**Kick-off: case packer for glass bottles**

Our bottling customers still fill cartons by hand and can't keep pace with their fillers. We need a floor-standing machine that lifts capped bottles off one line and sets them upright into open cartons on another. We expect to sell 40 a year.

**What it handles**
- Bottles: 67 mm diameter, 295 mm high, 850 g full, crown cap 29 mm across.
- Cartons: 285 × 228 × 300 mm outside, 3.5 mm board, 105 mm top flaps, twelve bottles in four by three.
- Output: 1,000 cartons an hour, two shifts, 4,000 hours a year.
- Lifting gear rated for 60 kg of bottles a stroke.

**Where it stands**
- Bottles enter from the right on a surface 1,035 mm high. Cartons run right to left at 642 mm. The centrelines are parallel, with the bottles 680 mm behind the cartons.
- Footprint with doors shut: 2.8 m along the line, 2.0 m deep. Headroom is 3.5 m, moving parts included. The front aisle is 0.8 m wide.
- Mass at most 2,000 kg.
- Damp hall, 5 to 40 °C, some broken glass. Controls stay inside the footprint, to IP54.
- Supply: 380 V three-phase, air at 6 bar.

**Safety and service**
- No bottle may fall when power or air fails.
- IEC 60204-1 and ISO 13849-1 apply. The line contractor supplies tunnel guards for both lines.
- Parts that fit one bottle must come off without disturbing the main drive.

**Cost**
Works cost: €35,000 at most.

**Who builds it**
We are a packaging-machine builder with machining, sheet-metal, welding, paint and assembly shops. Foundries, toolmakers, moulders, extruders, forges, platers and the usual drive and control suppliers are within a day's drive.

---

**1. Four cartons a stroke**

A lift, a transfer, a descent and the way back need about 12 s with gripping and carton changes. That is 300 strokes an hour. Three cartons a stroke give 900 an hour, which is too few; four give 1,200. So 48 bottles travel together: 48 × 0.85 = 41 kg, inside the 60 kg rating.

**2. A path with two straight ends**

The bottles must go almost 300 mm straight down into a carton.
- A plain arm of 340 mm radius drifts 340 − √(340² − 300²) = 180 mm sideways over that depth, so it loses.
- A two-axis gantry works, but needs two controlled drives. The cost aim rules it out.
- An endless roller chain on each side, laid over a large sprocket, gives a rise, a half turn and a descent from one motor.

With 25.4 mm pitch, 84 teeth put the two vertical runs 679 mm apart, which matches the lines. The beam hangs from two extended pins in each chain. On the way down a 19 mm roller on each yoke runs between bars 20 mm apart, so the beam stays within 0.5 mm of the cartons' middle.

**3. One motor for both chains**

With 60 kg of bottles and an estimated 145 kg of beam and heads, the load torque is 205 × 9.81 × 0.34 = 680 N m, plus some for the linkage. A 3 kW motor at 1,450 rpm gives 19.8 N m. Through 60:1 and a 38:19 chain stage that is 2,370 N m, or about 1,900 after losses.

At 72°/s the half turn takes 2.5 s and the 430 mm descent 1.0 s. Each drive chain pulls 950 N m / 0.154 m = 6.2 kN, about a tenth of a 16B chain's breaking load. Keyless locking sets hold the large sprockets, so both sides can be timed. The 40 N m spring brake acts through the same 120:1.

Each beam pivot carries about 1 kN on two 6205 bearings, rated 14 kN each. The chain pulls 36 mm outside them, so the outer one takes 1.7 kN.

**4. Keeping the bottles plumb**

The beam would swing on its pivots, so two parallelograms in series tie it to the frame: 470 mm rockers and 650 mm links, with a stay and a level rod. They are stainless tube with turned eyes. Bronze bushes run on 20 mm pins and on a 35 mm elbow shaft, and the rockers' upper shaft turns in two pillow blocks.

The 80 × 80 × 3 beam tube, hung from chains 1,790 mm apart, sags about 1 mm under 2 kN spread along it.

**5. Opening the gaps in the air**

Bottles touch in their lanes, so four heads at 268 mm pitch pick sixteen in a row from each of three lanes. Cartons stand at 286 mm. Separating the bottles on the table would need gates in every lane.

Instead the heads slide on two 20 mm rails during the half turn. One 32 mm cylinder with 54 mm stroke moves the last head, and slotted links drag the middle two after it, so that each gap opens by 18 mm. The first head stays put.

**6. Holding 48 necks**

Suction on a crown needs constant vacuum and leaks at the cap's edge. Mechanical jaws mean 48 linkages. A rubber liner pressed on the neck by 2 bar has no linkage, and a check valve and closed valves keep it filled when the supply fails.

The 34 mm liner bore clears the 29 mm cap by 2.5 mm a side. Each cup can rise 55 mm on its spring if it lands on a crown; the neck normally enters 54 mm. Glass bottles vary by nearly 2 mm in height, so the pockets above the cup sleeves must become 2 mm deeper.

At 1,920 cups a year, moulds for the acetal bodies and rubber liners pay. A head hangs in open hooks by four nuts, so it lifts out without touching the drive.

**7. Getting past the flaps**

Inside a carton the bottles have 5 mm a side. A guide frame drops 200 mm and puts sheet tongues inside the flaps. At the cartons' ends they are 0.6 mm spring leaves that the bottles press back.

Two 50 mm cylinders lift 990 N each; the frame is an estimated 38 kg. Air stops hold the row: a finger bars the first carton and a pad pinches the fifth, at only 1.5 bar because it presses on an empty carton.

**8. One bed for two lines**

Both conveyors use the same folded stainless bed, 254 mm slat chain and 25 mm shafts. Some 84 queued bottles weigh 71 kg. With friction of 0.45 in all they pull 315 N, or 23 N m at the sprocket's 74 mm radius. The table's gearmotor gives 120 N m.

Four cartons advance 1,144 mm in 3.3 s at 21 m/min, while the beam is away.

**9. Side walls that hold the machinery**

The frame is welded from 180 × 180 × 3 tube. Its hollow side walls take the drive chains on both sides, and the controls and air units on the left, so nothing needs a separate cabinet. A 6 mm wall would add about 365 kg to the 23 m of tube and use up the mass limit.

A single 944 mm door would not open in the aisle. The front has two folding pairs that reach out less than 0.5 m. Panes are 5 mm acrylic in aluminium profile.

**10. Cables and hoses**

A welded partition, seals, a membrane entry plate and a filtered fan close off the controls. One 12 mm air hose and one 8 mm cable reach the beam along the left rocker and link. Valves, regulator and a small air vessel ride on the beam, so the cups fill through short tubes.

**Making, at 40 a year**
- Frame: sawn tube and laser-cut plate, welded, then painted. Castings would need patterns for few parts.
- Covers, beds, tongues: laser-cut, folded where needed.
- Stub shafts, conveyor shafts, hubs, eyes: turned. Cross and rocker shafts: sawn from bright bar. Large sprockets are laser-cut with stock, then milled. Nut pockets are milled from flat bar.
- Rail seats in the beam: reamed in line after welding.
- Door frames and stop rails: cut from aluminium profile.
- Bought: gearmotors, chains, bearings, cylinders, valves, controls.

**Assembly**
1. Weld and paint the frame; set it on its feet.
2. Fit gearmotor, shafts, sprockets and drive chains.
3. Slide the bottle table in from the right and the carton conveyor from the left.
4. Fit lifts and guide frame.
5. Build beam and heads on the bench, lower them through the open roof, and close the transfer chains.
6. Fit linkage, beam valves, controls, doors and covers.

For service, hatches open at the drive chains' tensioners, the cross shaft's grease nipples, the air units and the cabinet. The transfer chains' tensioners are set from inside the machine, but their nuts lie in the side walls: behind the cabinet hatch on the left, and behind the screwed cover on the right. Nobody should reach among 380 V parts to set a chain, so each of these nuts sits captive in a closed steel pocket on the wall, and the bolt is turned from inside the machine alone. Four M8 screws, 39 mm from the pocket's middle, take the bolt's 250 N m with 1.6 kN each. Set on sealant, the pocket also covers the ends of the tensioner's slot, which the 48 mm spacer leaves open by 6.5 mm.

**Check against the brief**
- 1,000 cartons an hour: 1,200 calculated; to be tested.
- 60 kg rating: met on drive torque, 680 N m plus linkage against 1,900; the cups' grip at 1.25 kg each is to be tested.
- Line heights and spacing: met, 1,035, 642 and 679 mm for 680.
- Footprint: met, about 2.51 × 1.81 m of 2.8 × 2.0 m, over table end, buttons and handles, with the controls inside it.
- Headroom: met. The elbow and its hose loop sweep to about 3.15 m, under 3.5 m.
- Front aisle: met, the open doors reach out less than 0.5 m of its 0.8 m.
- Mass: 1,630 kg estimated; to be weighed.
- Bottles held on failure: provided for; holding time to be tested.
- Two-shift duty: pivot bearings met, (14 / 1.7)³ = 560 million turns against 1.2 million a year; chains, liners and bushes to be tested.
- Supply: met, 380 V drives and 6 bar air.
- IP54, damp hall, 5 to 40 °C, broken glass and both standards: to be tested and assessed. The cabinet's heat at 40 °C and the safety circuits' performance levels must be worked out before release.
- Bottle change: met for drive access, but another diameter needs its own heads and lanes, with drag links and spread stroke to suit.
- Cost: not costed; the parts list must first be priced against the €35,000. One transfer motor, catalogue chains, a shared bed and moulded cups serve it.

Weak spots, of which only the second is settled:
- The side windows are open, so the machine must not run without the line's tunnel guards. Three coded switches like the doors', with their targets, must go loose with each machine, one for each guard; they aren't in the model yet. The line contractor must be asked to screw them on; our fitter connects them to the doors' safety circuit. Their terminals leave our works unbridged, so that the drives stay dead until all guards are fitted and shut.
- The linkage moves above an open roof. Its arms stay over 0.35 m inside a rim 2.5 m high, where ISO 13857 asks for 0.1 m, so they are out of reach from the floor.
- The transfer has limit switches but no buffers: a need missed, which holds up the release of the model below. Buffers on the side walls must catch the yokes at both ends; their size has to be worked out for the loaded beam and the motor's rotor, both at full speed and under full motor torque.
- The conveyor motors have no brake or encoder. Their run-down after a door opens is still to be calculated; if a hand can get there sooner, they need brakes.
- At the bottom of the descent the stay stands only 21° from its lever, an effective arm of 70 mm. Pin play of 0.1 mm there becomes about 1 mm at the cups, 800 mm below, and 1.5 mm at the bottles' feet, which have 5 mm a side. The play of all the linkage's pins has yet to be added up against that.

design.py (build123d, millimetres) builds the pieces and their assembly, and ends with product, the parts list, where each made piece names the folder of its shop programs. Its other words: bodies: what moves as one, the first standing still; joins: how the copies of a body hold; joints: a tree, each at 0 in the pose drawn; loops: pins that close a linkage; couples: gears, screws, belts and cables; followers: pushed along until they touch; springs: their two ends; cables: drawn only; order: each copy with the way it comes from, and how far; show: about six seconds of the product at work; bends: pressed aside as the other moves; yearly: how many are made in a year; spec: the ratings, loads, sizes and flows of such a product; drives: what moves each axis; tools: tool points with their payload. Part 1 of 6:

FILE: design.py
"""Case packer for glass bottles: four heads of twelve air cups ride on two roller chains from the bottle table into the cartons."""
import math
from collections import defaultdict
from contextlib import contextmanager
from functools import cache

from build123d import *


X, Y, Z = Vector(1, 0, 0), Vector(0, 1, 0), Vector(0, 0, 1)
SIDES = (-1, 1)

# Threads and fasteners
G14, G12 = 13.16, 20.96  # pipe threads ISO 228
PITCH = {5: 0.8, 6: 1, 8: 1.25, 10: 1.5, 12: 1.75, 14: 2, 16: 2, 18: 1, 20: 2.5, 24: 3, G14: 1.337, G12: 1.814}
CLEAR = {5: 5.5, 6: 6.6, 8: 9, 10: 11, 12: 13.5, 14: 15.5, 16: 17.5, 20: 21}
END_WASHER, DRAG_PIN, LINK_PIN = (10.5, 30, 2.5), (8, 6, 6, 11, 13, 5.5), (20, 55, 16, 22, 30, 14)  # ISO 7093 and ISO 7379
CAP_HEAD = {5: 8.5, 6: 10, 8: 13, 10: 16, 12: 18}
SOCKET = {5: 4, 6: 5, 8: 6, 10: 8, 12: 10}
HEXAGON = {5: (8, 3.5, 4.7), 6: (10, 4, 5.2), 8: (13, 5.3, 6.8), 10: (16, 6.4, 8.4), 12: (18, 7.5, 10.8), 14: (21, 8.8, 12.8), 16: (24, 10, 14.8),
           20: (30, 12.5, 18), 24: (36, 15, 21.5)}  # flats, head, nut
BUTTON = {5: (9.5, 2.75), 6: (10.5, 3.3)}
COUNTERSINK = {5: 11.2, 6: 13.44}  # ISO 10642
RIVET_NUT, RIVET_NUT_L, RIVET_NUT_NECK = 9, 11.2, 4.7  # M6, as set in thin walls
WASHER = (15, 28, 2.5)  # ISO 7089

# Frame
WIDTH, DEPTH, HEIGHT = 2260, 1730, 2500
TUBE = 180
FRAME_TUBE = (TUBE, TUBE, 3, 6)  # width, height, wall, corner radius
INNER = WIDTH / 2 - TUBE
POST_X = INNER + TUBE / 2
SILL_Z, LINTEL_Z = 390, HEIGHT - TUBE
FOOT_Z, FOOT_T, FOOT_Y, FOOT_D = 60, 25, 75, 130
CAP_T = 6
POST_L = HEIGHT - CAP_T - FOOT_Z - FOOT_T
DUCT_D, POST_DUCT, POST_DUCTS_Z, LAMP_DUCT_Z = 50, 25, (1480, 1520), 2250  # cable ways
VENT = 6
WALL_T, COVER_T, LINER_T = 8, 1.5, 2
WALL_OUT = INNER + WALL_T
TUNNEL_Z, TUNNEL_Y = 1160, 930  # the cartons' way through the side walls, with room to draw the conveyor's gearmotor off its shaft
INFEED = (1000, 1358, 1490)  # the bottles' way through the right wall: front, rear, top
LINER_R, BEND_R = 4, 4
OUTFEED_LINER = [(TUBE, TUNNEL_Z), (TUNNEL_Y, TUNNEL_Z), (TUNNEL_Y, SILL_Z)]
INFEED_LINER = [(TUBE, TUNNEL_Z), (INFEED[0], TUNNEL_Z), (INFEED[0], INFEED[2])]
TABLE_LINER = [(INFEED[0] - LINER_T, INFEED[2]), (INFEED[1], INFEED[2]), (INFEED[1], SILL_Z)]
RIB_Y, RIB_Z, RIB_W, RIB_DUCTS = 960, 1310, 60, (1560, 1620)
TUNNEL_DUCT_X, TUNNEL_DUCT_Z = 1100, 1125  # the left lift's tubes pass under the cabinet
COVER_POST_D, COVER_POSTS = 25, [(700, 1360), (880, 1360), (700, 1720), (1060, 2020)]  # they back the side covers at the buttons and the shaft's end
LAP = 30  # covers overlap the frame
FLOOR_TUBE, FLOOR_Z = (80, 80, 3, 6), 310
LEG_TUBE, STOOL, STOOL_X = (50, 50, 3, 6), (50, 30), 1104
REAR_RAIL_Z = 1100
LAMP_AT, LAMP_BOLTS, LAMP_BASE, LAMP_TIER = (-1050, 80), 44, 162, 56

# Doors
PROFILE_T = 30
DOOR_SECTION = [(0, 0), (17, 0), (17, 2), (16.3, 2), (16.3, 5), (28.7, 5), (28.7, 2), (28, 2), (28, 0), (42, 0), (45, 3), (45, 11), (35, 11), (35, 19), (45, 19), (45, 30), (0, 30)]
DOOR_HOLLOW = [(4, 8), (31, 8), (31, 24), (4, 24)]
DOOR_EDGE = INNER - 3
OUTER_LEAF, INNER_LEAF, REAR_LEAF = 425, 518, 944
FOLD_GAP, DOOR_OPEN, REAR_DOOR_OPEN = 1, 97, 180
FOLD_X = DOOR_EDGE - OUTER_LEAF - FOLD_GAP / 2
DOOR_H, DOOR_Z = 1904, 1348
REAR_DOOR_H, REAR_DOOR_Z = 1210, 1710
HINGE_X, HINGE_RISE, HINGE_SIZE, HINGE_HOLES = 958, 8, (68, 58, 6), (20, 18)
HINGES_Z, FOLD_HINGES_Z, REAR_HINGES_Z = (-735, 0, 735), (-735, 735), (-450, 450)
HANDLE_U, HANDLE_BOLTS, HANDLE_SEAT, CLEAT = 22.5, 170, 30, 75
PANE_T, PANE_INSET = 5, 37
ROLLER_IN = 30  # guide roller from the leaf's end
TRACK_SECTION = [(1.5, 0), (1.5, -16), (4.5, -16), (4.5, -3), (25.5, -3), (25.5, -16), (28.5, -16), (28.5, -3), (78, -3), (78, 0)]
TRACK_L, TRACK_Y, TRACK_SCREWS = 2 * INNER - 4, 65, (-880, -150, 150, 880)
SWITCH, SWITCH_BOLTS, ACTUATOR_SEAT, ROLLER_STUD = (84, 26, 45), 60, 10, 14
SWITCH_X, REAR_SWITCH_X = DOOR_EDGE - OUTER_LEAF / 2, DOOR_EDGE - REAR_LEAF / 2

# Transfer chains, ISO 606 16B-1
CHAIN_PITCH, CHAIN_ROLLER, CHAIN_PLATE = 25.4, 15.88, 21
CHAIN_WIDTHS = (17.02, 25.45, 31.75, 36)  # between and over the inner plates, over the outer plates, over the pins
CHAIN_X, CHAIN_LINKS = 895, 138
CHAIN_PIN, LONG_PIN = 8.28, 52  # two pins of each transfer chain are extended to both sides
WHEEL, WHEEL_TEETH, WHEEL_T = (840, 2116), 84, 15
IDLER_TEETH, IDLER_W, RETURN_Z = 15, 18, 1668
HUB_D, HUB_FLANGE, HUB_BOLTS, HUB_X = 130, 218, 190, 850  # the locking set stresses a hub of this size to 260 MPa: C45
LOCK_SET = (55, 85, 30)  # bore, outside, length
STUB_BEARING = (60, 110, 22)  # 6212
STUB_SEATS, STUB_SEAT_D = (936, 1008), STUB_BEARING[0] + 0.02  # m5
HOUSING_D, HOUSING_FLANGE, HOUSING_BOLTS, HOUSING_X, HOUSING_L = 140, 208, 180, 930, 110

# Main drive
DRIVE_X, DRIVE_LINKS = 1052, 182
PINION_TEETH, DRIVEN_TEETH, SPROCKET_L, SPROCKET_HUB, SPROCKET_GRUB = 19, 38, 54, 90, 33
CROSS_SHAFT, CROSS_D, CROSS_L = (1455, 510), 50, 2200
CORNER_IDLER_Z, TENSIONER_Z = 1620, 1900
SPACER_FOOT = (88, 14)  # spreads the 3.7 kN on an idler into the wall
IDLER_RING = 30  # an idler's inner ring and the spacer's nose; 250 N m on the M20 bolt press them together with 200 MPa
SPACER_D, TENSION_SLOT = 48, 40
JACK_BLOCK, JACK_RISE, JACK_REACH, JACK_L = (35, 30, 20), 22, 66, 90  # a jack screw holds each tensioner in its slot
NUT_POCKET, NUT_POCKET_BOLTS = (80, 84, 32), (60, 50)  # on the wall, over the nut of each transfer chain's tensioner
DRIVE_KEY = (14, 9, 50, 5.5)  # DIN 6885 A: width, height, length, depth in the shaft
KEY_X = 1072
CROSS_KEYS_X = (50, KEY_X)
REDUCER_L, REDUCER_FOOT, GEAR_W, INSERT_WALL = 215, 25, 30, 6
GRUBS = {25: (6, 5), 40: (8, 8), 50: (10, 9)}  # a bearing insert's grub screw by its bore: thread, distance from the end
MOTOR_BASE, MOTOR_BOLTS = (300, 300, 20), [(s * 124, y) for s in SIDES for y in (-170, 50)]
UCF210, UCF205 = (50, 143, 111, 18, 40, 55, 14), (25, 95, 70, 14, 27, 36, 10)  # bore, flange, bolts, plate, housing, overall, thread


def stepped(start, *steps, edge=1):
    """One side of a half section through steps (diameter, end), chamfered at both ends; edge is negative in a bore."""
    points = []
    for d, end in steps:
        points += [(d / 2, start), (d / 2, end)]
        start = end
    (r0, z0), (r1, z1) = points[0], points[-1]
    return [(r0 - edge, z0), (r0, z0 + abs(edge)), *points[1:-1], (r1, z1 - abs(edge)), (r1 - edge, z1)]


def half_section(outside, bore=None):
    return outside + (bore or [(0, outside[0][1]), (0, outside[-1][1])])[::-1]


def spacer_profile(reach, *foot):
    length = reach - IDLER_W / 2
    return half_section(stepped(0, *foot, (SPACER_D, length - 12), (IDLER_RING, length), edge=0.5), stepped(0, (20.5, length), edge=-0.3))


def sleeve_profile(bore, outside, length, edge=0.5):
    return half_section(stepped(0, (outside, length), edge=edge), stepped(0, (bore, length), edge=-edge))


def shaft_profile(end):
    return half_section(stepped(-SHAFT_END, (SHAFT_D, end)))


def stop_head_profile(d, length):
    return half_section(stepped(0, (d, length), edge=2))


HUB_SEAT = CHAIN_X + WHEEL_T / 2 - HUB_X
HUB_PROFILE = half_section(stepped(0, (HUB_D - 0.05, HUB_SEAT), (HUB_FLANGE, HUB_SEAT + 16)), stepped(0, (LOCK_SET[1], LOCK_SET[2]), (LOCK_SET[0] + 0.1, HUB_SEAT + 16), edge=-1))
STUB_PROFILE = half_section(stepped(0, *((d, x - HUB_X) for d, x in ((LOCK_SET[0], STUB_SEATS[0] - 2), (STUB_SEAT_D, STUB_SEATS[0] + STUB_BEARING[2]), (69, STUB_SEATS[1]),
                                                                     (STUB_SEAT_D, DRIVE_X - 8), (LOCK_SET[0], CROSS_L / 2)))))
HOUSING_PROFILE = half_section(stepped(0, (HOUSING_FLANGE, INNER - HOUSING_X), (HOUSING_D, HOUSING_L)), stepped(0, (100, STUB_SEATS[0] - HOUSING_X), (STUB_BEARING[1], HOUSING_L), edge=-1))
CIRCLIP, CIRCLIP_Z = (114, 4), STUB_SEATS[1] + STUB_BEARING[2] - HOUSING_X


def pitch_radius(teeth, pitch=CHAIN_PITCH):
    return pitch / 2 / math.sin(math.pi / teeth)


SWING_R, IDLER_R = pitch_radius(WHEEL_TEETH), pitch_radius(IDLER_TEETH)
PICK_Y, PLACE_Y, PIN_Z = WHEEL[0] + SWING_R, WHEEL[0] - SWING_R, WHEEL[1]

# Bottles and cartons
BOTTLE_D, BOTTLE_H, WAITING = 67, 295, 2
CROWN_D = 29  # over the skirt of a crimped 26 mm crown cap
CARTON = (285, 228, 300, 3.5)  # length, width, height, board
FLAP, FLAP_SPLAY, CARTON_PITCH = 105, 10, 286

# Beam
BEAM_TUBE, BEAM_L, BEAM_Z = (80, 80, 3, 6), 1600, 2012
BEAM_TOP = BEAM_Z + BEAM_TUBE[1] / 2
SADDLE_X, SADDLE_L, SADDLE_T, SADDLE_R = 758, 110, 8, 12
SADDLE_PATH = [(-112, -102), (-112, 0), (112, 0), (112, -102)]
BEAM_CAP_T = 3
BLOCK, BLOCK_X = (90, 110, 68), 798  # pivot block: depth, height, length
BLOCK_DROP = PIN_Z - BEAM_TOP - SADDLE_T
BLOCK_BOLTS, BLOCK_ROWS, CLAMP_RISE, SLIT = 32, (17, 51), 39, 6
YOKE_GAP = CHAIN_WIDTHS[3] + 1  # carrier, bridge and cheek form a yoke round the back of the chain
CARRIER_X = CHAIN_X - YOKE_GAP / 2
CARRIER_PIN = CARRIER_X - BLOCK_X - 0.5
PIVOT_BEARING = (25, 52, 15)  # 6205
RAIL_D, RAIL_L, RAIL_Y, RAIL_Z = 20, 1530, 90, 1981
RAIL_RIB_T, RIB_END = 12, RAIL_Y + 24
PIVOT_SPACER = (25.5, 32, BLOCK[2] - 2 * PIVOT_BEARING[2])
RAIL_SEAT = RAIL_D + 0.03  # reamed in line through all ribs, after welding
CARRIER_FLANGE, JOURNAL_D = (76, 8), PIVOT_BEARING[0] + 0.01  # k5
CARRIER_PROFILE = half_section(stepped(0, CARRIER_FLANGE, (PIVOT_SPACER[1], CARRIER_X - BLOCK_X - BLOCK[2]), (JOURNAL_D, CARRIER_PIN)))
YOKE_TILT = 90 / WHEEL_TEETH
YOKE_PINS = [(-CHAIN_PITCH * math.sin(math.radians(YOKE_TILT)), s * CHAIN_PITCH) for s in SIDES]
YOKE_PIN_HOLE, BRIDGE, BRIDGE_X, YOKE_CHEEK = 8.4, (16, 40, YOKE_GAP), 22, (45, 70, 20)
YOKE_SCREWS = [(BRIDGE_X, s * 11) for s in SIDES]

# A roller on each yoke runs down between two bars on the wall, and keeps the beam within 0.5 of the cartons' middle
FOLLOWER, FOLLOWER_STUD, FOLLOWER_PLAY = (19, 12), (8, 20), 1  # KR 19
ROLLER_BAR, ROLLER_BAR_L, ROLLER_BAR_MITRE, ROLLER_BAR_SCREWS = (30, 14), 500, 60, (-210, -70, 70, 210)
ROLLER_BAR_Y, ROLLER_BAR_Z = (FOLLOWER[0] + FOLLOWER_PLAY + ROLLER_BAR[0]) / 2, PIN_Z - ROLLER_BAR_L / 2

# Heads
LANE_T, LANE_PLAY = 4, 1
CUP_PITCH, ROW_PITCH = BOTTLE_D, BOTTLE_D + LANE_PLAY + LANE_T  # in a lane the bottles touch each other and the end stop
HEAD_PITCH = 4 * CUP_PITCH
HEADS_X = [-463 + k * HEAD_PITCH for k in range(4)]
CARTONS_X = [HEADS_X[0] + k * CARTON_PITCH for k in range(5)]
SPREAD = CARTON_PITCH - HEAD_PITCH
RAIL_RIBS_X = [-735, *(HEADS_X[0] + (k - 0.5) * HEAD_PITCH for k in range(5)), 735]
CUPS = [((i - 1.5) * CUP_PITCH, j * ROW_PITCH) for i in range(4) for j in (-1, 0, 1)]
BUSH_BLOCK, BUSH_RISE, BUSH_BOLTS, BUSH_X = (50, 54, 41), 21, (40, 40), 26  # SC20UU
CARRIER = (128, 240, 12)
CARRIER_Z = RAIL_Z - BUSH_RISE - CARRIER[2]
CHEEK_T, TIE_Z, TIE_Y, TIE_D = 4, 1897, 70, 16
HOOK_Z, HOOK_Y, HOOK_LIFT = 1813, 80, 22
HOOK_ROD_END, COLLAR_X, HOOK_COLLAR = 87, 46, (TIE_D - 0.1, 35, 14, 1)
HOOK_ROD_PROFILE = half_section(stepped(-HOOK_ROD_END, (10, -CARRIER[0] / 2), (TIE_D, CARRIER[0] / 2), (10, HOOK_ROD_END)))
LUG_T, LUG_BOLTS, SPREAD_Z = 12, 19, 2042
SPREAD_NOSE_X, SPREAD_STROKE = 160, 3 * SPREAD  # the cylinder's own cushions end the stroke
REED, SPREAD_SWITCHES, LIFT_SWITCHES = (6, 10, 26), (35, 35 + SPREAD_STROKE), (53, 253)  # reed switches, and their places behind a cylinder's face
DRAG_AT, DRAG_D, DRAG_RISE, DRAG_T = (50, -52), 20, 45, 4
CUP_PLATE, CUP_PLATE_Z = (250, 180, 50), 1595
CUP_POCKET = (30, 20)  # takes the sleeve of a cup that gives way
HEAD_BAR_H, HEAD_BAR_BOLT = 64, 20
HEAD_BAR_SECTION = [(0, 0), (20, 0), (20, 14), (14, 14), (14, 26), (20, 26), (20, 41), (14, 41), (14, 49), (20, 49), (20, 64), (0, 64)]
HANGER_T, HANGER_PATH, HANGER_BOLT = 4, [(0, 176), (0, 0), (32, 0)], (21, CUP_PLATE[1] / 2 + 7)
HANGER_X = CARRIER[0] / 2 + CHEEK_T
DISTRIBUTOR, DISTRIBUTOR_Z, DISTRIBUTOR_INLET, PORT_STEP, PORT_REACH, STEM_FITTING = (40, 200, 40), 1743, 118, 8, 32, 30

# Cups: heights from the mouth
MOUTH_Z = 1316
CUP_THREAD, STEM_D, STEM_BORE, STEM_GUIDE, CUP_SCREW_D, FINE = 52, 16, 10, 16.02, 12, 1.5
STEM_Z, STEM_L, STEM_THREADS = 104, 239, (32, 16)
STEM_SLIDE_D, STEM_SLIDE = 15.85, (138, 220)  # ground where it runs in the plate
SPRING_Z, SPRING_D, SPRING_WIRE, SPRING_FREE = 200, 36, 2.2, 90
CUP_GIVE = 55  # a neck goes 54 into its cup, so a cup that lands on a crown rides out the stroke on its spring, with 70 N
SPRING_L = CUP_PLATE_Z - MOUTH_Z - SPRING_Z
SLEEVE_TOP = CUP_PLATE_Z + CUP_POCKET[1] - CUP_GIVE - MOUTH_Z
RING_H, CUP_THREAD_Z, BOSS_Z = 26, (10, 23), (68, 96.5, 103, 136)
RING_THREAD = [(CUP_THREAD / 2, z) for z in CUP_THREAD_Z[::-1]]
HOLDER_THREAD = [(CUP_THREAD / 2, z) for z in (CUP_THREAD_Z[0] + 0.5, RING_H)]
BOSS_BORE = [(d / 2, z) for k, d in enumerate((CUP_SCREW_D, STEM_D - FINE, STEM_D)) for z in BOSS_Z[k:k + 2]][::-1]
RING_PROFILE = [(22, 0), (28.6, 0, 3), (29, RING_H - 6), (28.95, RING_H - 4), (27.4, RING_H), (26.3, RING_H), (26.2, CUP_THREAD_Z[1]), *RING_THREAD, (25.05, CUP_THREAD_Z[0]), (24.95, 4), (18, 4), (18, 3)]
HOLDER_PROFILE = [(23.4, 7), (24.8, 7), (24.9, HOLDER_THREAD[0][1]), *HOLDER_THREAD, (27.3, RING_H), (26.7, 76, 20), (20, 94, 12), (19.6, 131), (16.6, 131), (16.2, 100, 1), (11.1, 100, 1),
                  (10.8, BOSS_Z[-1]), *BOSS_BORE, (8.9, BOSS_Z[0]), (9.2, BOSS_Z[1], 1), (16.5, BOSS_Z[1], 1), (16.6, 92), (22.75, 75, 16)]  # inside
SLEEVE_PROFILE = [(19.9, 128), (22.3, 128), (21.6, SPRING_Z, 1.5), (14.8, SPRING_Z, 0.8), (14.2, SLEEVE_TOP), (STEM_D / 2 + 0.2, SLEEVE_TOP), (STEM_D / 2 + 0.2, SLEEVE_TOP - 3),
                  (11.2, SLEEVE_TOP - 3, 1), (11.8, 196.5), (17.8, 196.5, 1), (18.5, 131), (19.8, 131)]
LINER_BORE, LINER_D = 34, 39  # vented, it clears the neck by 1.7 and the cap by 2.5 a side; 2 bar close it on the neck below the insert
LINER_PROFILE = [(18, 4), (24.6, 4), (24.6, 7.8), (LINER_D / 2, 7.8), (LINER_D / 2, 68.6), (5.7, 68.6), (5.7, 65), (LINER_BORE / 2, 65), (LINER_BORE / 2, 7)]  # flange and crown are squeezed by a fifth
INSERT_Z, INSERT_L, INSERT_DEPTH, INSERT_HOLE = 39, 26, 24, 12.5
INSERT_PROFILE = half_section(stepped(INSERT_Z, (LINER_BORE, INSERT_Z + INSERT_L), edge=0.3), stepped(INSERT_Z, (CROWN_D + 2, INSERT_Z + INSERT_DEPTH), (INSERT_HOLE, INSERT_Z + INSERT_L), edge=-0.3))
CUP_SCREW_Z, CUP_SCREW_L, CUP_SCREW_HEAD, CUP_SCREW_BORE, AIR_HOLE_Z, DRIVER_SLOT = INSERT_Z + INSERT_DEPTH, 34, 4, (5, 29), 7.5, (2, 2)
AIR_GROOVE = (9.5, 4)  # leads from the cross hole to the holder's notch wherever the screw stops
CUP_SCREW_PROFILE = half_section(stepped(-CUP_SCREW_HEAD, (20, 0), (CUP_SCREW_D, CUP_SCREW_L)))
AIR_NOTCH = [(-2.5, 67), (2.5, 67), (2, 73), (-2, 73)]
STEM_BLANK, STEM_PROFILE = (half_section(stepped(0, *steps, (STEM_D, STEM_L)), [(STEM_BORE / 2, 0), (STEM_BORE / 2, STEM_L)])
                            for steps in ((), zip((STEM_D, STEM_SLIDE_D), STEM_SLIDE)))

# Air on the beam
MANIFOLD, MANIFOLD_X, MANIFOLD_Z = (60, 60, 137), -475, 2158
MANIFOLD_PORTS = (110, 84, 58, 32)
SWITCH_PORT, PRESSURE_SWITCH, VESSEL_INLET = 45, (28, 60), (0, 20, -112)  # on the rear
AIR_LINE_Z, NIPPLE_GAP, VALVE_L, REGULATOR_L, VESSEL_PORT, VESSEL_DROP = 2230, 16, 100, 92, 42, 140
REGULATOR_X = MANIFOLD[0] / 2 + 2 * NIPPLE_GAP + VALVE_L + REGULATOR_L / 2
VESSEL_X = REGULATOR_X + REGULATOR_L / 2 + NIPPLE_GAP + VESSEL_PORT
STAND_T, STAND_BOLTS = 6, [(52, s * 20) for s in SIDES]
STAND_L = MANIFOLD_Z - BEAM_TOP - STAND_T

# Levelling linkage
LINK_L, ROCKER_L, LINK_X, LEVEL_X = 650, 470, 560, -470
ARM_TUBE, EYE_D, EYE_W, EYE_FLAT = (40, 40, 2, 4), 65, 54, 25
PIN_D, BUSH = 20, (25, 25)  # sintered bush ISO 2795: outside, length
ELBOW_D, ELBOW_BUSH, ELBOW_PIN, CRANK_W = 35, 41, (12, 65), 66  # for 550 N m, when the brake sets at the top of the swing
RAIL_COLLAR, ELBOW_COLLAR = (RAIL_D, 32, 14, 6), (ELBOW_D, 56, 16, 8)  # DIN 705 A: bore, outside, width, thread
LEVER_T, PLAY = 20, 0.5
ROCKER_X = LINK_X + EYE_W + PLAY
CRANK_X = ROCKER_X + EYE_W / 2 + PLAY
STAY_X = CRANK_X + LEVER_T + PLAY + EYE_W / 2
PAD, PILLOW_H, PILLOW_FOOT, PILLOW_BOLTS = (70, 200, 15), 49.2, 18, 137  # UCP208
PILLOWS_X = (-STAY_X - EYE_W / 2 - PLAY - PAD[0] / 2, POST_X)  # the left one stands on the stay's bracket
PILLOW_INSERT = (-19, 30)
ROCKER_AT, ROCKER_D, ROCKER_SHAFT_L = (420, HEIGHT + PAD[2] + PILLOW_H), 40, 1850
LEVEL_ARM, STAY_ARM = (260, 0), (100, -170)
ELBOW_L, ROCKER_BORE = 2 * (CRANK_X + LEVER_T), ROCKER_D + 0.2
LEVEL_CRANK_X = LEVEL_X - EYE_W / 2 - PLAY - LEVER_T
CRANKS = ((LEVEL_CRANK_X, LEVEL_ARM), (-CRANK_X - LEVER_T, STAY_ARM))

# Guide frame and its lifts
GUIDE_TUBE, GUIDE_L, GUIDE_W, GUIDE_Z = (25, 50, 2, 3), 1670, 490, 1138
GUIDE_BAR, GUIDE_SPAN = (12, 30), GUIDE_W - 2 * GUIDE_TUBE[0]
TONGUE_T, TONGUE_L, TONGUE_W, TONGUE_SLOPE, TONGUE_R, TONGUE_FLANGE = 1.5, 155, 268, 83, 80, 116
TONGUE_PATH = [(0, 0), (TONGUE_FLANGE, 0), (TONGUE_FLANGE + TONGUE_L * math.cos(math.radians(TONGUE_SLOPE)), -TONGUE_L * math.sin(math.radians(TONGUE_SLOPE)))]
LEAF_T, LEAF_R, LEAF_W, LEAF_PATH = 0.6, 1, 100, [(0, 0), (0, -GUIDE_BAR[1] - 2), (6, 10 - TONGUE_L)]
SUPPORT, SUPPORT_H, SUPPORT_FOOT, SUPPORT_BOLTS = (60, 20, 51), 31, 10, 42  # SK20
PACKER_T = 20
LIFT_X, LIFT_Y, LIFT_RODS, LIFT_STROKE = INNER - PACKER_T - SUPPORT_H, 310, 80, 200
SUPPORTS_Z = (1180, 1950)
LIFT_ROD_L = SUPPORTS_Z[1] - SUPPORTS_Z[0] + 30
LIFT_PLATE_Z, LIFT_PLATE_T = 1204, 12
SLIDER, SLIDER_BOLTS = (55, 55, 110), 19
STUD_X, STUDS_Y, STUD_TOP = (GUIDE_L - GUIDE_TUBE[0]) / 2, (305, 425), 1310
LIFT_BODY, LIFT_FACE_Z, LIFT_BOLTS, COUPLER_D, COUPLER_L = 306, 1569, 46.5, 28, 106  # ISO 15552, bore 50
LIFT_PORTS, ELBOW_FITTING = (-16.5, 16.5 - LIFT_BODY), (24, 15)
LIFT_ANGLE, LIFT_ANGLE_L, ANGLE_BOLTS = (90, 90, 8), 70, (20, 55)
HOOD_Z, HOOD_H, HOOD_Y, HOOD_BOLTS = 1972, 168, 205, [(197, 25), (197, 143)]
HOOD_R, HOOD_PATH, HOOD_SLOT = 2, [(0, 0), (0, 62), (180, 62), (180, 0), (210, 0)], (4, 10, 52, 76, 2.5)

# Conveyors: both have the same bed; heights from the shafts
SLAT_PITCH, SLAT_W, SLAT_TEETH, SLAT_SPAN = 38.1, 254, 12, 54
SLAT_HINGE, SLAT_TRACK = 136.5, 140  # series 821: the hinge, and the gap between the strips that guide it
SHAFT_X = SLAT_SPAN * SLAT_PITCH / 2
SLAT_WHEELS = [((s * SHAFT_X, 0), SLAT_TEETH) for s in SIDES]
BELT_RISE, SLAT_T, SLAT_GRUB = 82, 4, 35
CONVEYOR_Z, TABLE_Z, TABLE_X = 642, 1035, 210
BED_L, BED_Y, BED_T, BED_TOP, BED_LOW = WIDTH, 150, 3, 62, -120
BED_PATH = [(18, BED_TOP), (0, BED_TOP), (0, BED_LOW), (22, BED_LOW)]
BED_BAR, BED_BAR_PITCH, RETURN_BARS_X, RETURN_D = (20, 25), 270, (-500, 500), 16
BED_BARS_X = [k * BED_BAR_PITCH for k in range(-3, 4)]
WEAR_STRIP, WEAR_L, WEAR_SINK = (30, 25), 1900, 2
WEAR_Y = (SLAT_TRACK + WEAR_STRIP[0]) / 2
BEARER, BEARER_L, BEARER_BOLTS = (40, 20), 350, 163
LEGS_X, LEG_L = (-800, 800), TABLE_Z - BELT_RISE + BED_LOW - BEARER[1] - STOOL[1] - FLOOR_Z
SHAFT_D, SHAFT_END, DRIVE_END = 25, 190, 304
SLAT_KEY, GEARBOX_Y, TORQUE_ARM = (8, 7, 50, 4), 250, (110, 28)
BRACKET, BRACKET_L, BRACKET_Z, BRACKET_BOLTS, ADJUSTER_Z = (30, 20), 222, -58, (-35, 30), 148
CARTON_BRACKETS_X, TABLE_BRACKETS_X = (-1105, -397, 341, 1105), (-482, 47, 600)
RAIL_HOLES_X = sorted({s * x for x in CARTON_BRACKETS_X for s in SIDES})  # one rail fits front and rear
ADJUSTER_D, ADJUSTER_L, ADJUSTER_STUD, KNOB_STUD, RELIEF = 12, 46, 11.5, 16, (6, 2)
ADJUSTER_PROFILE = half_section(stepped(-ADJUSTER_STUD, (8, 0), (ADJUSTER_D, ADJUSTER_L)))
RAIL_LOW = 137
RAIL_SECTION = [(0, -3), (12, -3), (12, 20), (7, 20), (7, 28), (12, 28), (12, 51), (0, 51)]
RAIL_COVER_SECTION = [(-4, -7), (15, -7), (15, 0), (12.4, 0), (12.4, -3.6), (0, -3.6), (0, 51), (12.4, 51), (12.4, 48), (15, 48), (15, 55), (-4, 55)]
CARTON_RAIL_Y, RAIL_COVER_T, COVER_SCREW_Z = CARTON[1] / 2 + 6, 4, 38  # the cover hooks round its rail and has one screw, so it is free to grow when warm
LANE_END, LANE_HANG = HEADS_X[0] - HEAD_PITCH / 2, (890, 1446)
LANES_Y = [(k - 1.5) * ROW_PITCH for k in range(4)]
LANE_L = TABLE_X + BED_L / 2 - LANE_END
LANE_RIB, LANE_RIB_Z = (8, 20, LANE_L - 40), 30  # on the outer lane plates; it bears on the guard
GUARD_Y, GUARD_T = LANES_Y[-1] + LANE_T / 2 + LANE_RIB[0], 12
GUARD_ROD, GUARD_ROD_X, GUARD_ROD_Z = (14, 640), -800, 163
ROD_BLOCK, ROD_BLOCKS_X = (22, 22, 18), (-755, -650, -560, -365)
END_STOP_T, END_STOP_R, END_STOP_BOLTS = 4, 6, (-42, -72)
END_STOP_PATH = [(-88, BED_Y), (0, BED_Y), (0, -BED_Y), (-88, -BED_Y)]
LANE_POST, LANE_TUBE, LANE_H = (32, 8), (14, 20), 50
LANE_EYES = [(1090, PICK_Y + j * ROW_PITCH) for j in (-1, 0, 1)]
DEAD_PLATE_X, DEAD_PLATE_Z = SHAFT_X + 28, BELT_RISE - 0.5 - BED_T  # the bottles slide over it onto the slats
TABLE_END_X, TABLE_END_BOLTS = BED_L / 2 + BEND_R, [(BED_L / 2 - 22, z) for z in (20, -75)]
TABLE_END_PATH = [(-50, BED_Y), (0, BED_Y), (0, -BED_Y), (-50, -BED_Y)]

SLOT_PROFILE, SLOT_LIP, SLOT_PROFILE_Z = 50, 4, -28
T_SLOT = [(25, -25), (25, -4.2), (21, -4.2), (21, -9), (16, -9), (11, -4.5), (11, 4.5), (16, 9), (21, 9), (21, 4.2), (25, 4.2)]  # one side, slot 8
QUARTERS = ((1, 0), (0, 1), (-1, 0), (0, -1))
SLOT_SECTION = [(x * c - y * s, x * s + y * c) for c, s in QUARTERS for x, y in T_SLOT]
SLOT_HOLLOWS = [[(7, -7), (7, 7), (-7, 7), (-7, -7)], *([(x * c - y * s, x * s + y * c) for x, y in ((13, 13), (22, 13), (22, 22), (13, 22))] for c, s in QUARTERS)]
STOP_RAILS = ((-880, 390), (438, 530))  # left end, length
STOP_RAIL_BOLTS = 60
STOPS_X, STOP_Z, STOP_T, STOP_BOLTS, STOP_STROKE = (HEADS_X[0] - CARTON_PITCH / 2 - 15, 740), 106, 6, 32, 50
CLAMP_OUT, GATE_FINGER, CLAMP_PAD = 25, (30, 55), (35, 35)
EYES_X, EYE_T, PHOTOCELL_L = (-509, 500, 893), 10, 46
TIE_MOUNTS, TIE_MOUNT_Z = {"Conveyor front-1": (-965, 0), "Clamp rail-1": (945, SLOT_PROFILE)}, -42
ROUND_BODY, ROUND_NOSE, ROUND_ROD, ROUND_THREAD, ROUND_PORT = 70, 22, 32, 22, 36  # bore 32 round cylinder: body less stroke, nose, rod shoulder, thread, ports
ANCHOR_L = SPREAD_NOSE_X - ROUND_BODY - SPREAD_STROKE - (HEADS_X[0] - CARRIER[0] / 2 + LUG_T)
PUSH_L = HEADS_X[3] + CARRIER[0] / 2 - LUG_T - SPREAD_NOSE_X - ROUND_ROD

# Controls, in the left side wall
# A welded partition shuts the cabinet off from the chain case and the air units; seals, filters and the entry plate make it IP54
PARTITION = [(662, LINTEL_Z), (662, 1790), (920, 1745), (920, TUNNEL_Z + LINER_T)]
CABINET_Y, CABINET_SEAL, SEAL_BITE = PARTITION[-1][0], (10, 5), 1.5
CABINET_EDGE = WIDTH / 2 - CABINET_SEAL[1] + SEAL_BITE  # the edges of partition and outfeed liner press into the cover's seal
ENTRY_AT, ENTRY_CUT, ENTRY_PITCH = (WALL_OUT + 75, 1230), (106, 86), 20
ENTRIES = {  # cable: diameter, column, row
    "main motor": (12, 3, 0), "encoder": (6, 2, 0), "table motor": (9, 1, 0), "conveyor motor": (9, 0, 0), "brake": (6, 4, 0),
    **{f"carton eye {k}": (6, k, 1) for k in range(3)}, "dump valve": (5, 3, 1), "left stop": (5, 4, 1), "valve bank": (6, 0, 2),
    **{f"lane eye {k}": (5, k + 1, 2) for k in range(3)}, "end switch": (4, 0, 3), "limit switch": (4, 1, 3), "right stops": (5, 2, 3)}
DIN_RAILS_Z, DIN_Y, DIN_L = (1390, 1720, 1975), 420, 440
CONTROLS = {  # rail, place along it, size
    "Main inverter": (0, -130, (110, 200, 150)), "Table inverter": (0, -15, (72, 142, 140)), "Conveyor inverter": (0, 75, (72, 142, 140)), "Braking resistor": (0, 165, (50, 200, 80)),
    "Breakers": (1, -140, (108, 85, 75)), "Contactors": (1, -25, (92, 85, 95)), "Safety relay": (1, 57, (45, 100, 120)), "Power supply": (1, 125, (63, 125, 120)),
    "PLC": (2, -95, (190, 100, 85)), "Terminals": (2, 105, (170, 60, 55))}
VALVES_X, UNIT_SEAT, EARTH_STUD, LUG_SEAT = (-40, 0, 40), 18, (630, 2200), 1.5
SCREEN_AT, SCREEN_CUT, FAN_AT, FILTER_AT, FAN_CUT = (795, 1470), (192, 138), (500, 2215), (DIN_Y, 1320), 177  # the fan draws air over the inverters
BUTTONS_Y, BUTTONS_Z, BUTTON_DEPTH = (725, 795, 865), 1290, 55
CORNER_STOPS = {-1: [(250, 1100)], 1: [(1445, BUTTONS_Z), (250, BUTTONS_Z)]}  # more stop buttons, in reach of the doors, the infeeds and the outfeed
VALVE_BANK_AT, AIR_UNIT_AT, DUMP_VALVE_AT, UNIT_BOLTS = (1090, 1000), (1200, 720), (1050, 720), 150
WALL_DUCTS = {-1: [(985, 450), (1055, 450), (1125, 450), (1470, 1215)], 1: [(1455, 680)]}
WIRE_DUCT, WIRE_DUCT_D = (LIFT_Y, 2090), 12
ROOF_DUCTS_Y, HOSE_DUCT_Y, ROOF_DUCT_Z = (250, 320), 1240, 2430
CABINET_OPENING, AIR_OPENING, CHAIN_OPENING = (205, 635, 1195, 2080), (975, 1285, 520, 1100), (1365, 1525, -130, 130)
CHAIN_HATCHES_Z = (CROSS_SHAFT[1] + 40, TENSIONER_Z)  # at the grease nipples and the tensioners, on both sides
GASKET_T, GASKET_FREE = 2, 3
HATCH_LAP, CABINET_HATCH_T, COVER_EARTH, HATCH_EARTH = 28, 3, (635, 2250), (605, 2040)
CARTON_WINDOW = (PLACE_Y - 160, PLACE_Y + 160, 430, 1065)
BOTTLE_WINDOW = [(y, z, 15) for y, z in ((960, 815), (INFEED[1], 815), (INFEED[1], 1350), (INFEED[0], 1350), (INFEED[0], 1050), (960, 1050))]
CARTON_TUNNEL_BOLTS, BOTTLE_TUNNEL_BOLTS = (360, 560, (PLACE_Y, 750)), (440, 460, (1160, 1080))  # for the tunnel guards of the line's conveyors
INLETS, GLAND, GROMMET = ((BUTTONS_Y[0], 1205), (1340, 760)), 25, 25  # mains and air come in

TRAVEL, BAY = 3000, 300  # clear of the machine; clear of a side wall, inside
PICK = 40  # the cups sink this far over the necks
PLACE = TABLE_Z + PICK - CONVEYOR_Z - CARTON[3]

# Two screw heads on the left sprocket pass 3 mm from inductive switches: one at each end of the travel, and one of the safety circuit beyond each
DOG_ANGLE, END_SWITCH_X, END_SWITCH_L = 285, 917.5, 60


def dog_and_switches(radius, overrun):
    return [(y + radius * math.cos(math.radians(DOG_ANGLE) + turn), z + radius * math.sin(math.radians(DOG_ANGLE) + turn))
            for (y, z), turn in (((0, 0), 0), (WHEEL, -(PICK + overrun) / SWING_R), (WHEEL, math.pi + (PLACE + overrun) / SWING_R))]


DOG, *END_SWITCHES = dog_and_switches(200, 0)
LIMIT_DOG, *LIMIT_SWITCHES = dog_and_switches(250, 25)  # they trip 13 past the end, and the brake needs 25 more: within the cups' give


# ---------------------------------------------------------------- features

UP, DOWN = (Align.CENTER, Align.CENTER, Align.MIN), (Align.CENTER, Align.CENTER, Align.MAX)
CUT = Mode.SUBTRACT


def at(x=0, y=0, z=0, up=Z, right=None):
    """A place with its z axis along up."""
    return Plane((x, y, z), x_dir=right if right is not None else Y if abs(up.X) > 0.9 else X, z_dir=up).location


def across(x, point, angle=0, side=1):
    """A place on a shaft that lies across the machine, turned by angle."""
    return at(x, *point, side * X, Y.rotate(Axis.X, angle))


def grid(a, b, centre=(0, 0)):
    return [(centre[0] + i * a / 2, centre[1] + j * b / 2) for i in SIDES for j in SIDES]


def bolt_circle(d, count, centre=(0, 0)):
    return [(centre[0] + d / 2 * math.sin(2 * math.pi * k / count), centre[1] + d / 2 * math.cos(2 * math.pi * k / count)) for k in range(count)]


def plus(a, b):
    return a[0] + b[0], a[1] + b[1]


def outline(points):
    """A sketch through corners (x, y) or (x, y, radius)."""
    corners = [p[:2] for p in points]
    if sum(a[0] * b[1] - a[1] * b[0] for a, b in zip(corners, corners[1:] + corners[:1])) < 0:
        corners.reverse()
    with BuildSketch(mode=Mode.PRIVATE) as sketch:
        Polygon(*corners, align=None)
        for x, y, radius in (p for p in points if len(p) == 3):
            fillet(sketch.vertices().sort_by_distance((x, y, 0))[0], radius)
    return sketch.sketch


def oblong(x0, x1, y0, y1, radius=0):
    return outline([(x, y, radius) if radius else (x, y) for x, y in ((x0, y0), (x1, y0), (x1, y1), (x0, y1))])


def folded(path, thickness, radius):
    """The section of a bent sheet; the metal lies to the left of the path."""
    points = [Vector(*p) for p in path]
    normals = [Z.cross(b - a).normalized() for a, b in zip(points, points[1:])]
    under, over = [], []
    for p, a, b in zip(points, normals[:1] + normals, normals + normals[-1:]):
        q, turn = p + (a + b) * (thickness / (1 + a.dot(b))), a.cross(b).Z
        radii = ((), ()) if abs(turn) < 1e-9 else ((radius + thickness,), (radius,))[::1 if turn > 0 else -1]
        under.append((p.X, p.Y, *radii[0]))
        over.append((q.X, q.Y, *radii[1]))
    return outline(under + over[::-1])


def spin(profile, mode=Mode.ADD):
    """Revolves a half section (radius, height) about z."""
    revolve(Plane.XZ * outline(profile), Axis.Z, mode=mode)


def groove(d, width, start):
    spin([(d / 2, start), (d, start), (d, start + width), (d / 2, start + width)], CUT)


def block(x0, x1, y0, y1, z0, z1, mode=Mode.ADD):
    with Locations(((x0 + x1) / 2, (y0 + y1) / 2, (z0 + z1) / 2)):
        Box(abs(x1 - x0), abs(y1 - y0), abs(z1 - z0), mode=mode)


def boss(d, height, *places):
    with Locations(*(places or [(0, 0)])):
        Cylinder(d / 2, height, align=UP)


def hexagon(flats, height, place=Location(), mode=Mode.ADD):
    extrude(outline([(y, x) for x, y in bolt_circle(2 * flats / math.sqrt(3), 6)]).moved(place), height, mode=mode)


def holes(d, places=((0, 0),), length=6000):
    """Holes along the z of each place, to both sides."""
    with Locations(*places):
        Cylinder(d / 2, length, mode=CUT)


def sink(d, depth, places):
    """Flat-bottomed holes, down from each place."""
    with Locations(*places):
        Cylinder(d / 2, depth, align=DOWN, mode=CUT)


def tapped(d, depth, places, pitch=None):
    """Blind threads, with the tap drill three pitches deeper."""
    pitch = pitch or PITCH[d]
    sink(d, depth, places)
    sink(tap_drill(d, pitch), depth + 3 * pitch, places)


def tap_drill(d, pitch):
    return round(d - pitch + 0.01, 1) if d - pitch < 13 else round(2 * (d - pitch)) / 2


def slots(d, length, places, angle=0):
    with BuildSketch(mode=Mode.PRIVATE) as sketch:
        with Locations(*places):
            SlotCenterToCenter(length, d, rotation=angle)
    extrude(sketch.sketch, 50, both=True, mode=CUT)


def tube(section, length):
    w, h, wall, radius = section
    with BuildSketch(mode=Mode.PRIVATE) as sketch:
        RectangleRounded(w, h, radius)
        if radius > wall:
            RectangleRounded(w - 2 * wall, h - 2 * wall, radius - wall, mode=CUT)
        else:
            Rectangle(w - 2 * wall, h - 2 * wall, mode=CUT)
    extrude(sketch.sketch, length)


def vented_tube(section, length):
    """A tube that is welded shut at both ends."""
    with BuildPart() as part:
        tube(section, length)
        sink(VENT, section[2], [at(0, section[1] / 2, length / 2, Y)])
    return part.part


def sleeve(bore, outside, length, edge=0.5):
    with BuildPart() as part:
        boss(outside, length)
        holes(bore)
        if edge:
            chamfer(part.edges().filter_by(GeomType.CIRCLE), edge)
    return part.part


def round_bar(d, length, thread=None):
    """A bar along z, tapped at both ends if it has a thread."""
    with BuildPart() as part:
        boss(d, length)
        if thread:
            tapped(thread, 2.5 * thread, [at(z=length), at(up=-Z)])
    return part.part


def guide_rod_profile(length):
    return half_section(stepped(0, (RAIL_D, length), edge=0.5))


def revolved(profile):
    with BuildPart() as part:
        spin(profile)
    return part.part


def keyseats(key, d, stations):
    """Seats for parallel keys on the +x side of a shaft along z."""
    width, _, length, depth = key
    with BuildSketch(mode=Mode.PRIVATE) as seat:
        SlotOverall(length, width)
    for z in stations:
        extrude(seat.sketch.moved(at(d / 2 - depth, 0, z, X, Z)), depth + 1, mode=CUT)


def keyed_bore(key, d):
    width, height, _, depth = key
    holes(d)
    block(0, d / 2 - depth + height + 0.3, -width / 2, width / 2, -500, 500, CUT)


def tooth_gap(teeth):
    """ISO 606 tooth gap on the +x axis: its floor, the seat's end, the flank's middle and the tip."""
    p, seat, flank = pitch_radius(teeth), 0.505 * CHAIN_ROLLER, 0.12 * CHAIN_ROLLER * (teeth + 2)
    half = math.radians(70 - 45 / teeth)
    toward = Vector(-math.cos(half), math.sin(half))
    end, centre, top = Vector(p, 0) + toward * seat, Vector(p, 0) + toward * (seat + flank), p + 0.35 * CHAIN_ROLLER
    turn = math.atan2(centre.Y, centre.X) - math.acos((centre.length ** 2 + top ** 2 - flank ** 2) / (2 * centre.length * top))
    tip = Vector(math.cos(turn), math.sin(turn)) * top
    return Vector(p - seat, 0), end, centre + ((end + tip) / 2 - centre).normalized() * flank, tip


def sprocket_outline(teeth):
    floor, end, flank, tip = tooth_gap(teeth)
    low, step = [Vector(p.X, -p.Y) for p in (tip, flank, end)], 360 / teeth
    arcs = [low, (low[2], floor, end), (end, flank, tip), (tip, Vector(tip.length, 0).rotate(Axis.Z, step / 2), low[0].rotate(Axis.Z, step))]
    return Face(Wire([Edge.make_three_point_arc(*(p.rotate(Axis.Z, k * step) for p in arc)) for k in range(teeth) for arc in arcs]))


def chain_lay(wheels, pitch=CHAIN_PITCH):
    """A chain round wheels (centre, teeth; negative on its outside): its length in links, its pins, and the angle of a tooth gap on each wheel."""
    radii = [math.copysign(pitch_radius(abs(n), pitch), n) for _, n in wheels]
    centres, count = [Vector(*c) for c, _ in wheels], len(wheels)
    spans = [centres[(k + 1) % count] - centres[k] for k in range(count)]
    leave = [math.atan2(s.Y, s.X) - math.asin((radii[(k + 1) % count] - radii[k]) / s.length) - math.pi / 2 for k, s in enumerate(spans)]
    rim = lambda k, angle: centres[k % count] + Vector(math.cos(angle), math.sin(angle)) * radii[k % count]
    pins, gaps, run = [], [], 0
    for k, (_, teeth) in enumerate(wheels):
        step = 2 * math.pi / teeth
        wrap = (leave[k] - leave[k - 1]) / step % abs(teeth)
        gaps.append(math.degrees(leave[k - 1] + (len(pins) - run) * step) + 180 * (teeth < 0))
        while len(pins) < run + wrap:
            pins.append(rim(k, leave[k - 1] + (len(pins) - run) * step))
        run += wrap
        start, straight = rim(k, leave[k]), rim(k + 1, leave[k]) - rim(k, leave[k])
        while len(pins) < run + straight.length / pitch - 1e-3:
            pins.append(start + straight.normalized() * (len(pins) - run) * pitch)
        run += straight.length / pitch
    return run, pins, gaps


def tensioned(wheels_at, links, start):
    """The wheels, with the tensioner moved from start until the chain is taut."""
    for _ in range(6):
        here = chain_lay(wheels_at(start))[0]
        start += (links - here) / (chain_lay(wheels_at(start + 1))[0] - here)
    return wheels_at(start)


def link_places(pins):
    return [Location((p + q) / 2, (0, 0, math.degrees(math.atan2(q.Y - p.Y, q.X - p.X)))) for p, q in zip(pins, pins[1:] + pins[:1])]


def elbow_point():
    span = Vector(PICK_Y, PIN_Z) - Vector(*ROCKER_AT)
    angle = math.atan2(span.Y, span.X) + math.acos((ROCKER_L ** 2 + span.length ** 2 - LINK_L ** 2) / (2 * ROCKER_L * span.length))
    return plus(ROCKER_AT, (ROCKER_L * math.cos(angle), ROCKER_L * math.sin(angle)))


TRANSFER_WHEELS = tensioned(lambda z: [(WHEEL, WHEEL_TEETH), ((PLACE_Y + IDLER_R, z), IDLER_TEETH), ((PLACE_Y + 3 * IDLER_R, RETURN_Z - IDLER_R), -IDLER_TEETH),
                                       ((PICK_Y - IDLER_R, RETURN_Z + IDLER_R), IDLER_TEETH)], CHAIN_LINKS, TUNNEL_Z)
DRIVE_WHEELS = tensioned(lambda y: [(CROSS_SHAFT, PINION_TEETH), ((y, TENSIONER_Z), IDLER_TEETH), (WHEEL, DRIVEN_TEETH),
                                    ((CROSS_SHAFT[0] - pitch_radius(PINION_TEETH) - IDLER_R, CORNER_IDLER_Z), -IDLER_TEETH)], DRIVE_LINKS, CROSS_SHAFT[0])
PIN, ELBOW = (PICK_Y, PIN_Z), elbow_point()


# ---------------------------------------------------------------- frame

def cover_screws():
    """Round the rim of a side cover, as (y, z)."""
    front, rear, low, top = TUBE - LAP / 2, DEPTH - TUBE + LAP / 2, SILL_Z - LAP / 2, LINTEL_Z + LAP / 2
    return [(y, z) for y in (front, rear) for z in (450, 1050, 1650, 2250)] + [(y, z) for y in (565, 1165) for z in (low, top)]


def rear_panel_screws():
    return [(s * (INNER + LAP / 2), z) for s in SIDES for z in (420, 740, 1060)]


def post_nuts(side, rear):
    """Where hinges and covers are screwed to a post."""
    base, facing = FOOT_Z + FOOT_T, 1 if rear else -1
    middle_y = DEPTH - TUBE / 2 if rear else TUBE / 2
    hinges = [REAR_DOOR_Z + z for z in REAR_HINGES_Z] if rear else [DOOR_Z + z for z in HINGES_Z]
    on_face = [(side * (HINGE_X + HINGE_HOLES[0]), z + s * HINGE_HOLES[1]) for z in hinges for s in SIDES] + [p for p in rear_panel_screws() if rear and p[0] * side > 0]
    return [*(at(x - side * POST_X, facing * TUBE / 2, z - base, facing * Y) for x, z in on_face),
            *(at(side * TUBE / 2, y - middle_y, z - base, side * X) for y, z in cover_screws() if abs(y - middle_y) < TUBE / 2)]


def post_ducts(side):
    """Heights of the ways from a side wall into its front post."""
    return *(POST_DUCTS_Z if side > 0 else [TUNNEL_DUCT_Z]), LAMP_DUCT_Z


def post(side, rear):
    """A corner post; the front ones open into the side wall and the bay as cable ducts."""
    base, facing = FOOT_Z + FOOT_T, 1 if rear else -1
    with BuildPart() as part:
        tube(FRAME_TUBE, POST_L)
        sink(RIVET_NUT, FRAME_TUBE[2], post_nuts(side, rear))
        sink(VENT if rear else POST_DUCT, FRAME_TUBE[2], [at(0, -facing * TUBE / 2, z - base, -facing * Y) for z in ([LAMP_DUCT_Z] if rear else post_ducts(side))])
        if not rear:
            sink(POST_DUCT, FRAME_TUBE[2], [at(-side * TUBE / 2, 0, z - base, -side * X) for z in POST_DUCTS_Z])
    return part.part


def make_front_left_post():
    return post(-1, False)


def make_front_right_post():
    return post(1, False)


def make_rear_left_post():
    return post(-1, True)


def make_rear_right_post():
    return post(1, True)


def make_sill():
    return vented_tube(FRAME_TUBE, 2 * INNER)


def switch_screws(x):
    return [s * x + k * SWITCH_BOLTS / 2 for s in SIDES for k in SIDES]


def lintel_nuts(rear):
    stations = switch_screws(REAR_SWITCH_X) if rear else [*TRACK_SCREWS, *switch_screws(SWITCH_X)]
    return [at(TRACK_Y - TUBE / 2, -TUBE / 2, INNER + x, -Y) for x in stations]


def lintel(rear):
    with BuildPart() as part:
        tube(FRAME_TUBE, 2 * INNER)
        sink(RIVET_NUT, FRAME_TUBE[2], lintel_nuts(rear))
    return part.part


def make_front_lintel():
    return lintel(False)


def make_rear_lintel():
    return lintel(True)


def side_beam_nuts():
    return [at(TUBE / 2, TUBE / 2 - LAP / 2, y - TUBE, X) for y, z in cover_screws() if z > LINTEL_Z]

def make_side_beam():
    with BuildPart() as part:
        tube(FRAME_TUBE, DEPTH - 2 * TUBE)
        sink(RIVET_NUT, FRAME_TUBE[2], side_beam_nuts())
    return part.part


def make_duct_beam():
    """The upper left side beam leads the cables from the cabinet, and the hose from the chain case, into the roof."""
    with BuildPart() as part:
        add(make_side_beam())
        for z in (DEPTH - TUBE - y for y in ROOF_DUCTS_Y):
            sink(POST_DUCT, FRAME_TUBE[2], [at(0, TUBE / 2, z, Y), at(-TUBE / 2, HEIGHT - TUBE / 2 - ROOF_DUCT_Z, z, -X)])
        sink(POST_DUCT, FRAME_TUBE[2], [at(0, TUBE / 2, DEPTH - TUBE - HOSE_DUCT_Y, Y)])
    return part.part


def make_foot_plate():
    with BuildPart() as part:
        extrude(oblong(-TUBE / 2, TUBE / 2, -TUBE / 2, TUBE / 2, FRAME_TUBE[3]), FOOT_T)
        holes(24, [(0, FOOT_Y - TUBE / 2)])
    return part.part


def make_post_cap():
    with BuildPart() as part:
        extrude(oblong(-TUBE / 2, TUBE / 2, -TUBE / 2, TUBE / 2, FRAME_TUBE[3]), CAP_T)
    return part.part


def make_lamp_cap():
    x, y = LAMP_AT[0] + POST_X, LAMP_AT[1] - TUBE / 2
    with BuildPart() as part:
        add(make_post_cap())
        holes(14, [(x, y)])
        holes(5, [(x, y + s * LAMP_BOLTS / 2) for s in SIDES])
    return part.part


def side_outline(side):
    """A side wall, less the conveyors' way through."""
    front, rear, low, top = TUBE, DEPTH - TUBE, SILL_Z, LINTEL_Z
    way = [(TUNNEL_Y, TUNNEL_Z, 4), (TUNNEL_Y, low)] if side < 0 else [(INFEED[0], TUNNEL_Z), (INFEED[0], INFEED[2], 4), (INFEED[1], INFEED[2], 4), (INFEED[1], low)]
    return outline([(rear, low), (rear, top), (front, top), (front, TUNNEL_Z), *way])


def support_screws():
    return [(LIFT_Y + s * LIFT_RODS + k * SUPPORT_BOLTS / 2, z) for s in SIDES for k in SIDES for z in SUPPORTS_Z]


def angle_screws():
    return [(LIFT_Y + s * ANGLE_BOLTS[0], LIFT_FACE_Z + LIFT_BODY + ANGLE_BOLTS[1]) for s in SIDES]


def nut_pocket_screws():
    return grid(*NUT_POCKET_BOLTS, TRANSFER_WHEELS[1][0])


def din_screws():
    return [(DIN_Y + s * (DIN_L / 2 - 12), z) for s in SIDES for z in DIN_RAILS_Z]


def unit_screws():
    return [(y + s * UNIT_BOLTS / 2, z) for y, z in (VALVE_BANK_AT, AIR_UNIT_AT) for s in SIDES] + [plus(DUMP_VALVE_AT, (0, s * UNIT_BOLTS / 2)) for s in SIDES]


def roller_bar_screws():
    return [(PLACE_Y + s * ROLLER_BAR_Y, ROLLER_BAR_Z + z) for s in SIDES for z in ROLLER_BAR_SCREWS]


def side_wall(side):
    with BuildPart() as part:
        extrude(side_outline(side), WALL_T)
        holes(HOUSING_D + 0.4, [WHEEL])
        holes(CROSS_D + 20, [CROSS_SHAFT])
        holes(CLEAR[12], bolt_circle(HOUSING_BOLTS, 6, WHEEL))
        holes(CLEAR[14], grid(UCF210[2], UCF210[2], CROSS_SHAFT))
        holes(CLEAR[20], [TRANSFER_WHEELS[2][0], TRANSFER_WHEELS[3][0], DRIVE_WHEELS[3][0]])
        slots(CLEAR[20], TENSION_SLOT, [TRANSFER_WHEELS[1][0]], 90)  # the chains' tensioners
        slots(CLEAR[20], TENSION_SLOT, [DRIVE_WHEELS[1][0]])
        holes(DUCT_D, WALL_DUCTS[side])
        holes(6, support_screws() + roller_bar_screws() + [EARTH_STUD] * (side < 0))
        if side < 0:
            holes(18, END_SWITCHES + LIMIT_SWITCHES)
            holes(WIRE_DUCT_D, [WIRE_DUCT])
        holes(8, angle_screws() + nut_pocket_screws())
        holes(5, [plus((HOOD_Y, HOOD_Z), p) for p in HOOD_BOLTS] + (din_screws() + unit_screws()) * (side < 0))
    return part.part


def make_left_wall():
    return side_wall(-1)


def make_right_wall():
    return side_wall(1)


def make_wall_rib():
    with BuildPart() as part:
        extrude(oblong(0, RIB_W, RIB_Z, LINTEL_Z), WALL_T)
        holes(RIB_W - 24, [(RIB_W / 2, z) for z in RIB_DUCTS])
    return part.part


def liner(path, edge=WIDTH / 2):
    with BuildPart() as part:
        extrude(folded(path, LINER_T, LINER_R).moved(at(z=WIDTH / 2 - edge)), edge - WALL_OUT)
    return part.part


def make_outfeed_liner():
    with BuildPart() as part:
        add(liner(OUTFEED_LINER, CABINET_EDGE))
        holes(POST_DUCT, [at(TUNNEL_Y, TUNNEL_DUCT_Z, WIDTH / 2 - TUNNEL_DUCT_X, X)])
    return part.part


def make_infeed_liner():
    return liner(INFEED_LINER)


def make_table_liner():
    with BuildPart() as part:
        add(liner(TABLE_LINER))
        holes(18.5, [at(y, INFEED[2], x - WALL_OUT, Y) for x, y in LANE_EYES])
    return part.part


def make_partition():
    with BuildPart() as part:
        add(liner(PARTITION, CABINET_EDGE))
        with Locations(at(CABINET_Y, ENTRY_AT[1], WIDTH / 2 - ENTRY_AT[0], X, Z)):
            Box(*ENTRY_CUT, 10, mode=CUT)
    return part.part


def make_cover_post():
    with BuildPart() as part:
        boss(COVER_POST_D, TUBE - WALL_T)
        tapped(6, 18, [at(z=TUBE - WALL_T)])
    return part.part


def make_jack_block():
    with BuildPart() as part:
        Box(*JACK_BLOCK, align=(Align.MIN, Align.CENTER, Align.MIN))
        holes(10, [(JACK_RISE, 0)])
    return part.part


def openings(side):
    front, rear, low, top = CHAIN_OPENING
    return [(front, rear, z + low, z + top) for z in CHAIN_HATCHES_Z] + [AIR_OPENING, CABINET_OPENING] * (side < 0)


def hatch_screws(opening):
    front, rear, low, top = opening
    spans = 1 + (top - low) // 400
    sides = [(y, low + 20 + k * (top - low - 40) // spans) for y in (front - HATCH_LAP / 2, rear + HATCH_LAP / 2) for k in range(spans + 1)]
    return sides + [((front + rear) / 2, z) for z in (low - HATCH_LAP / 2, top + HATCH_LAP / 2) if opening == CABINET_OPENING]


def side_cover(side):
    extrude(oblong(TUBE - LAP, DEPTH - TUBE + LAP, SILL_Z - LAP, LINTEL_Z + LAP, 5), COVER_T)
    extrude(oblong(*CARTON_WINDOW, 15), COVER_T, mode=CUT)
    holes(CLEAR[6], cover_screws() + COVER_POSTS + grid(*CARTON_TUNNEL_BOLTS))
    for opening in openings(side):
        extrude(oblong(*opening, 10), COVER_T, mode=CUT)
        holes(RIVET_NUT, hatch_screws(opening))
    holes(22.5, CORNER_STOPS[side] + [(y, BUTTONS_Z) for y in BUTTONS_Y if side < 0])  # IEC 60947-5-1 operators


def hatch(opening, thickness=COVER_T):
    with BuildPart() as part:
        extrude(oblong(*(edge + s * HATCH_LAP for edge, s in zip(opening, 2 * SIDES)), 10), thickness)
        holes(CLEAR[6], hatch_screws(opening))
    return part.part
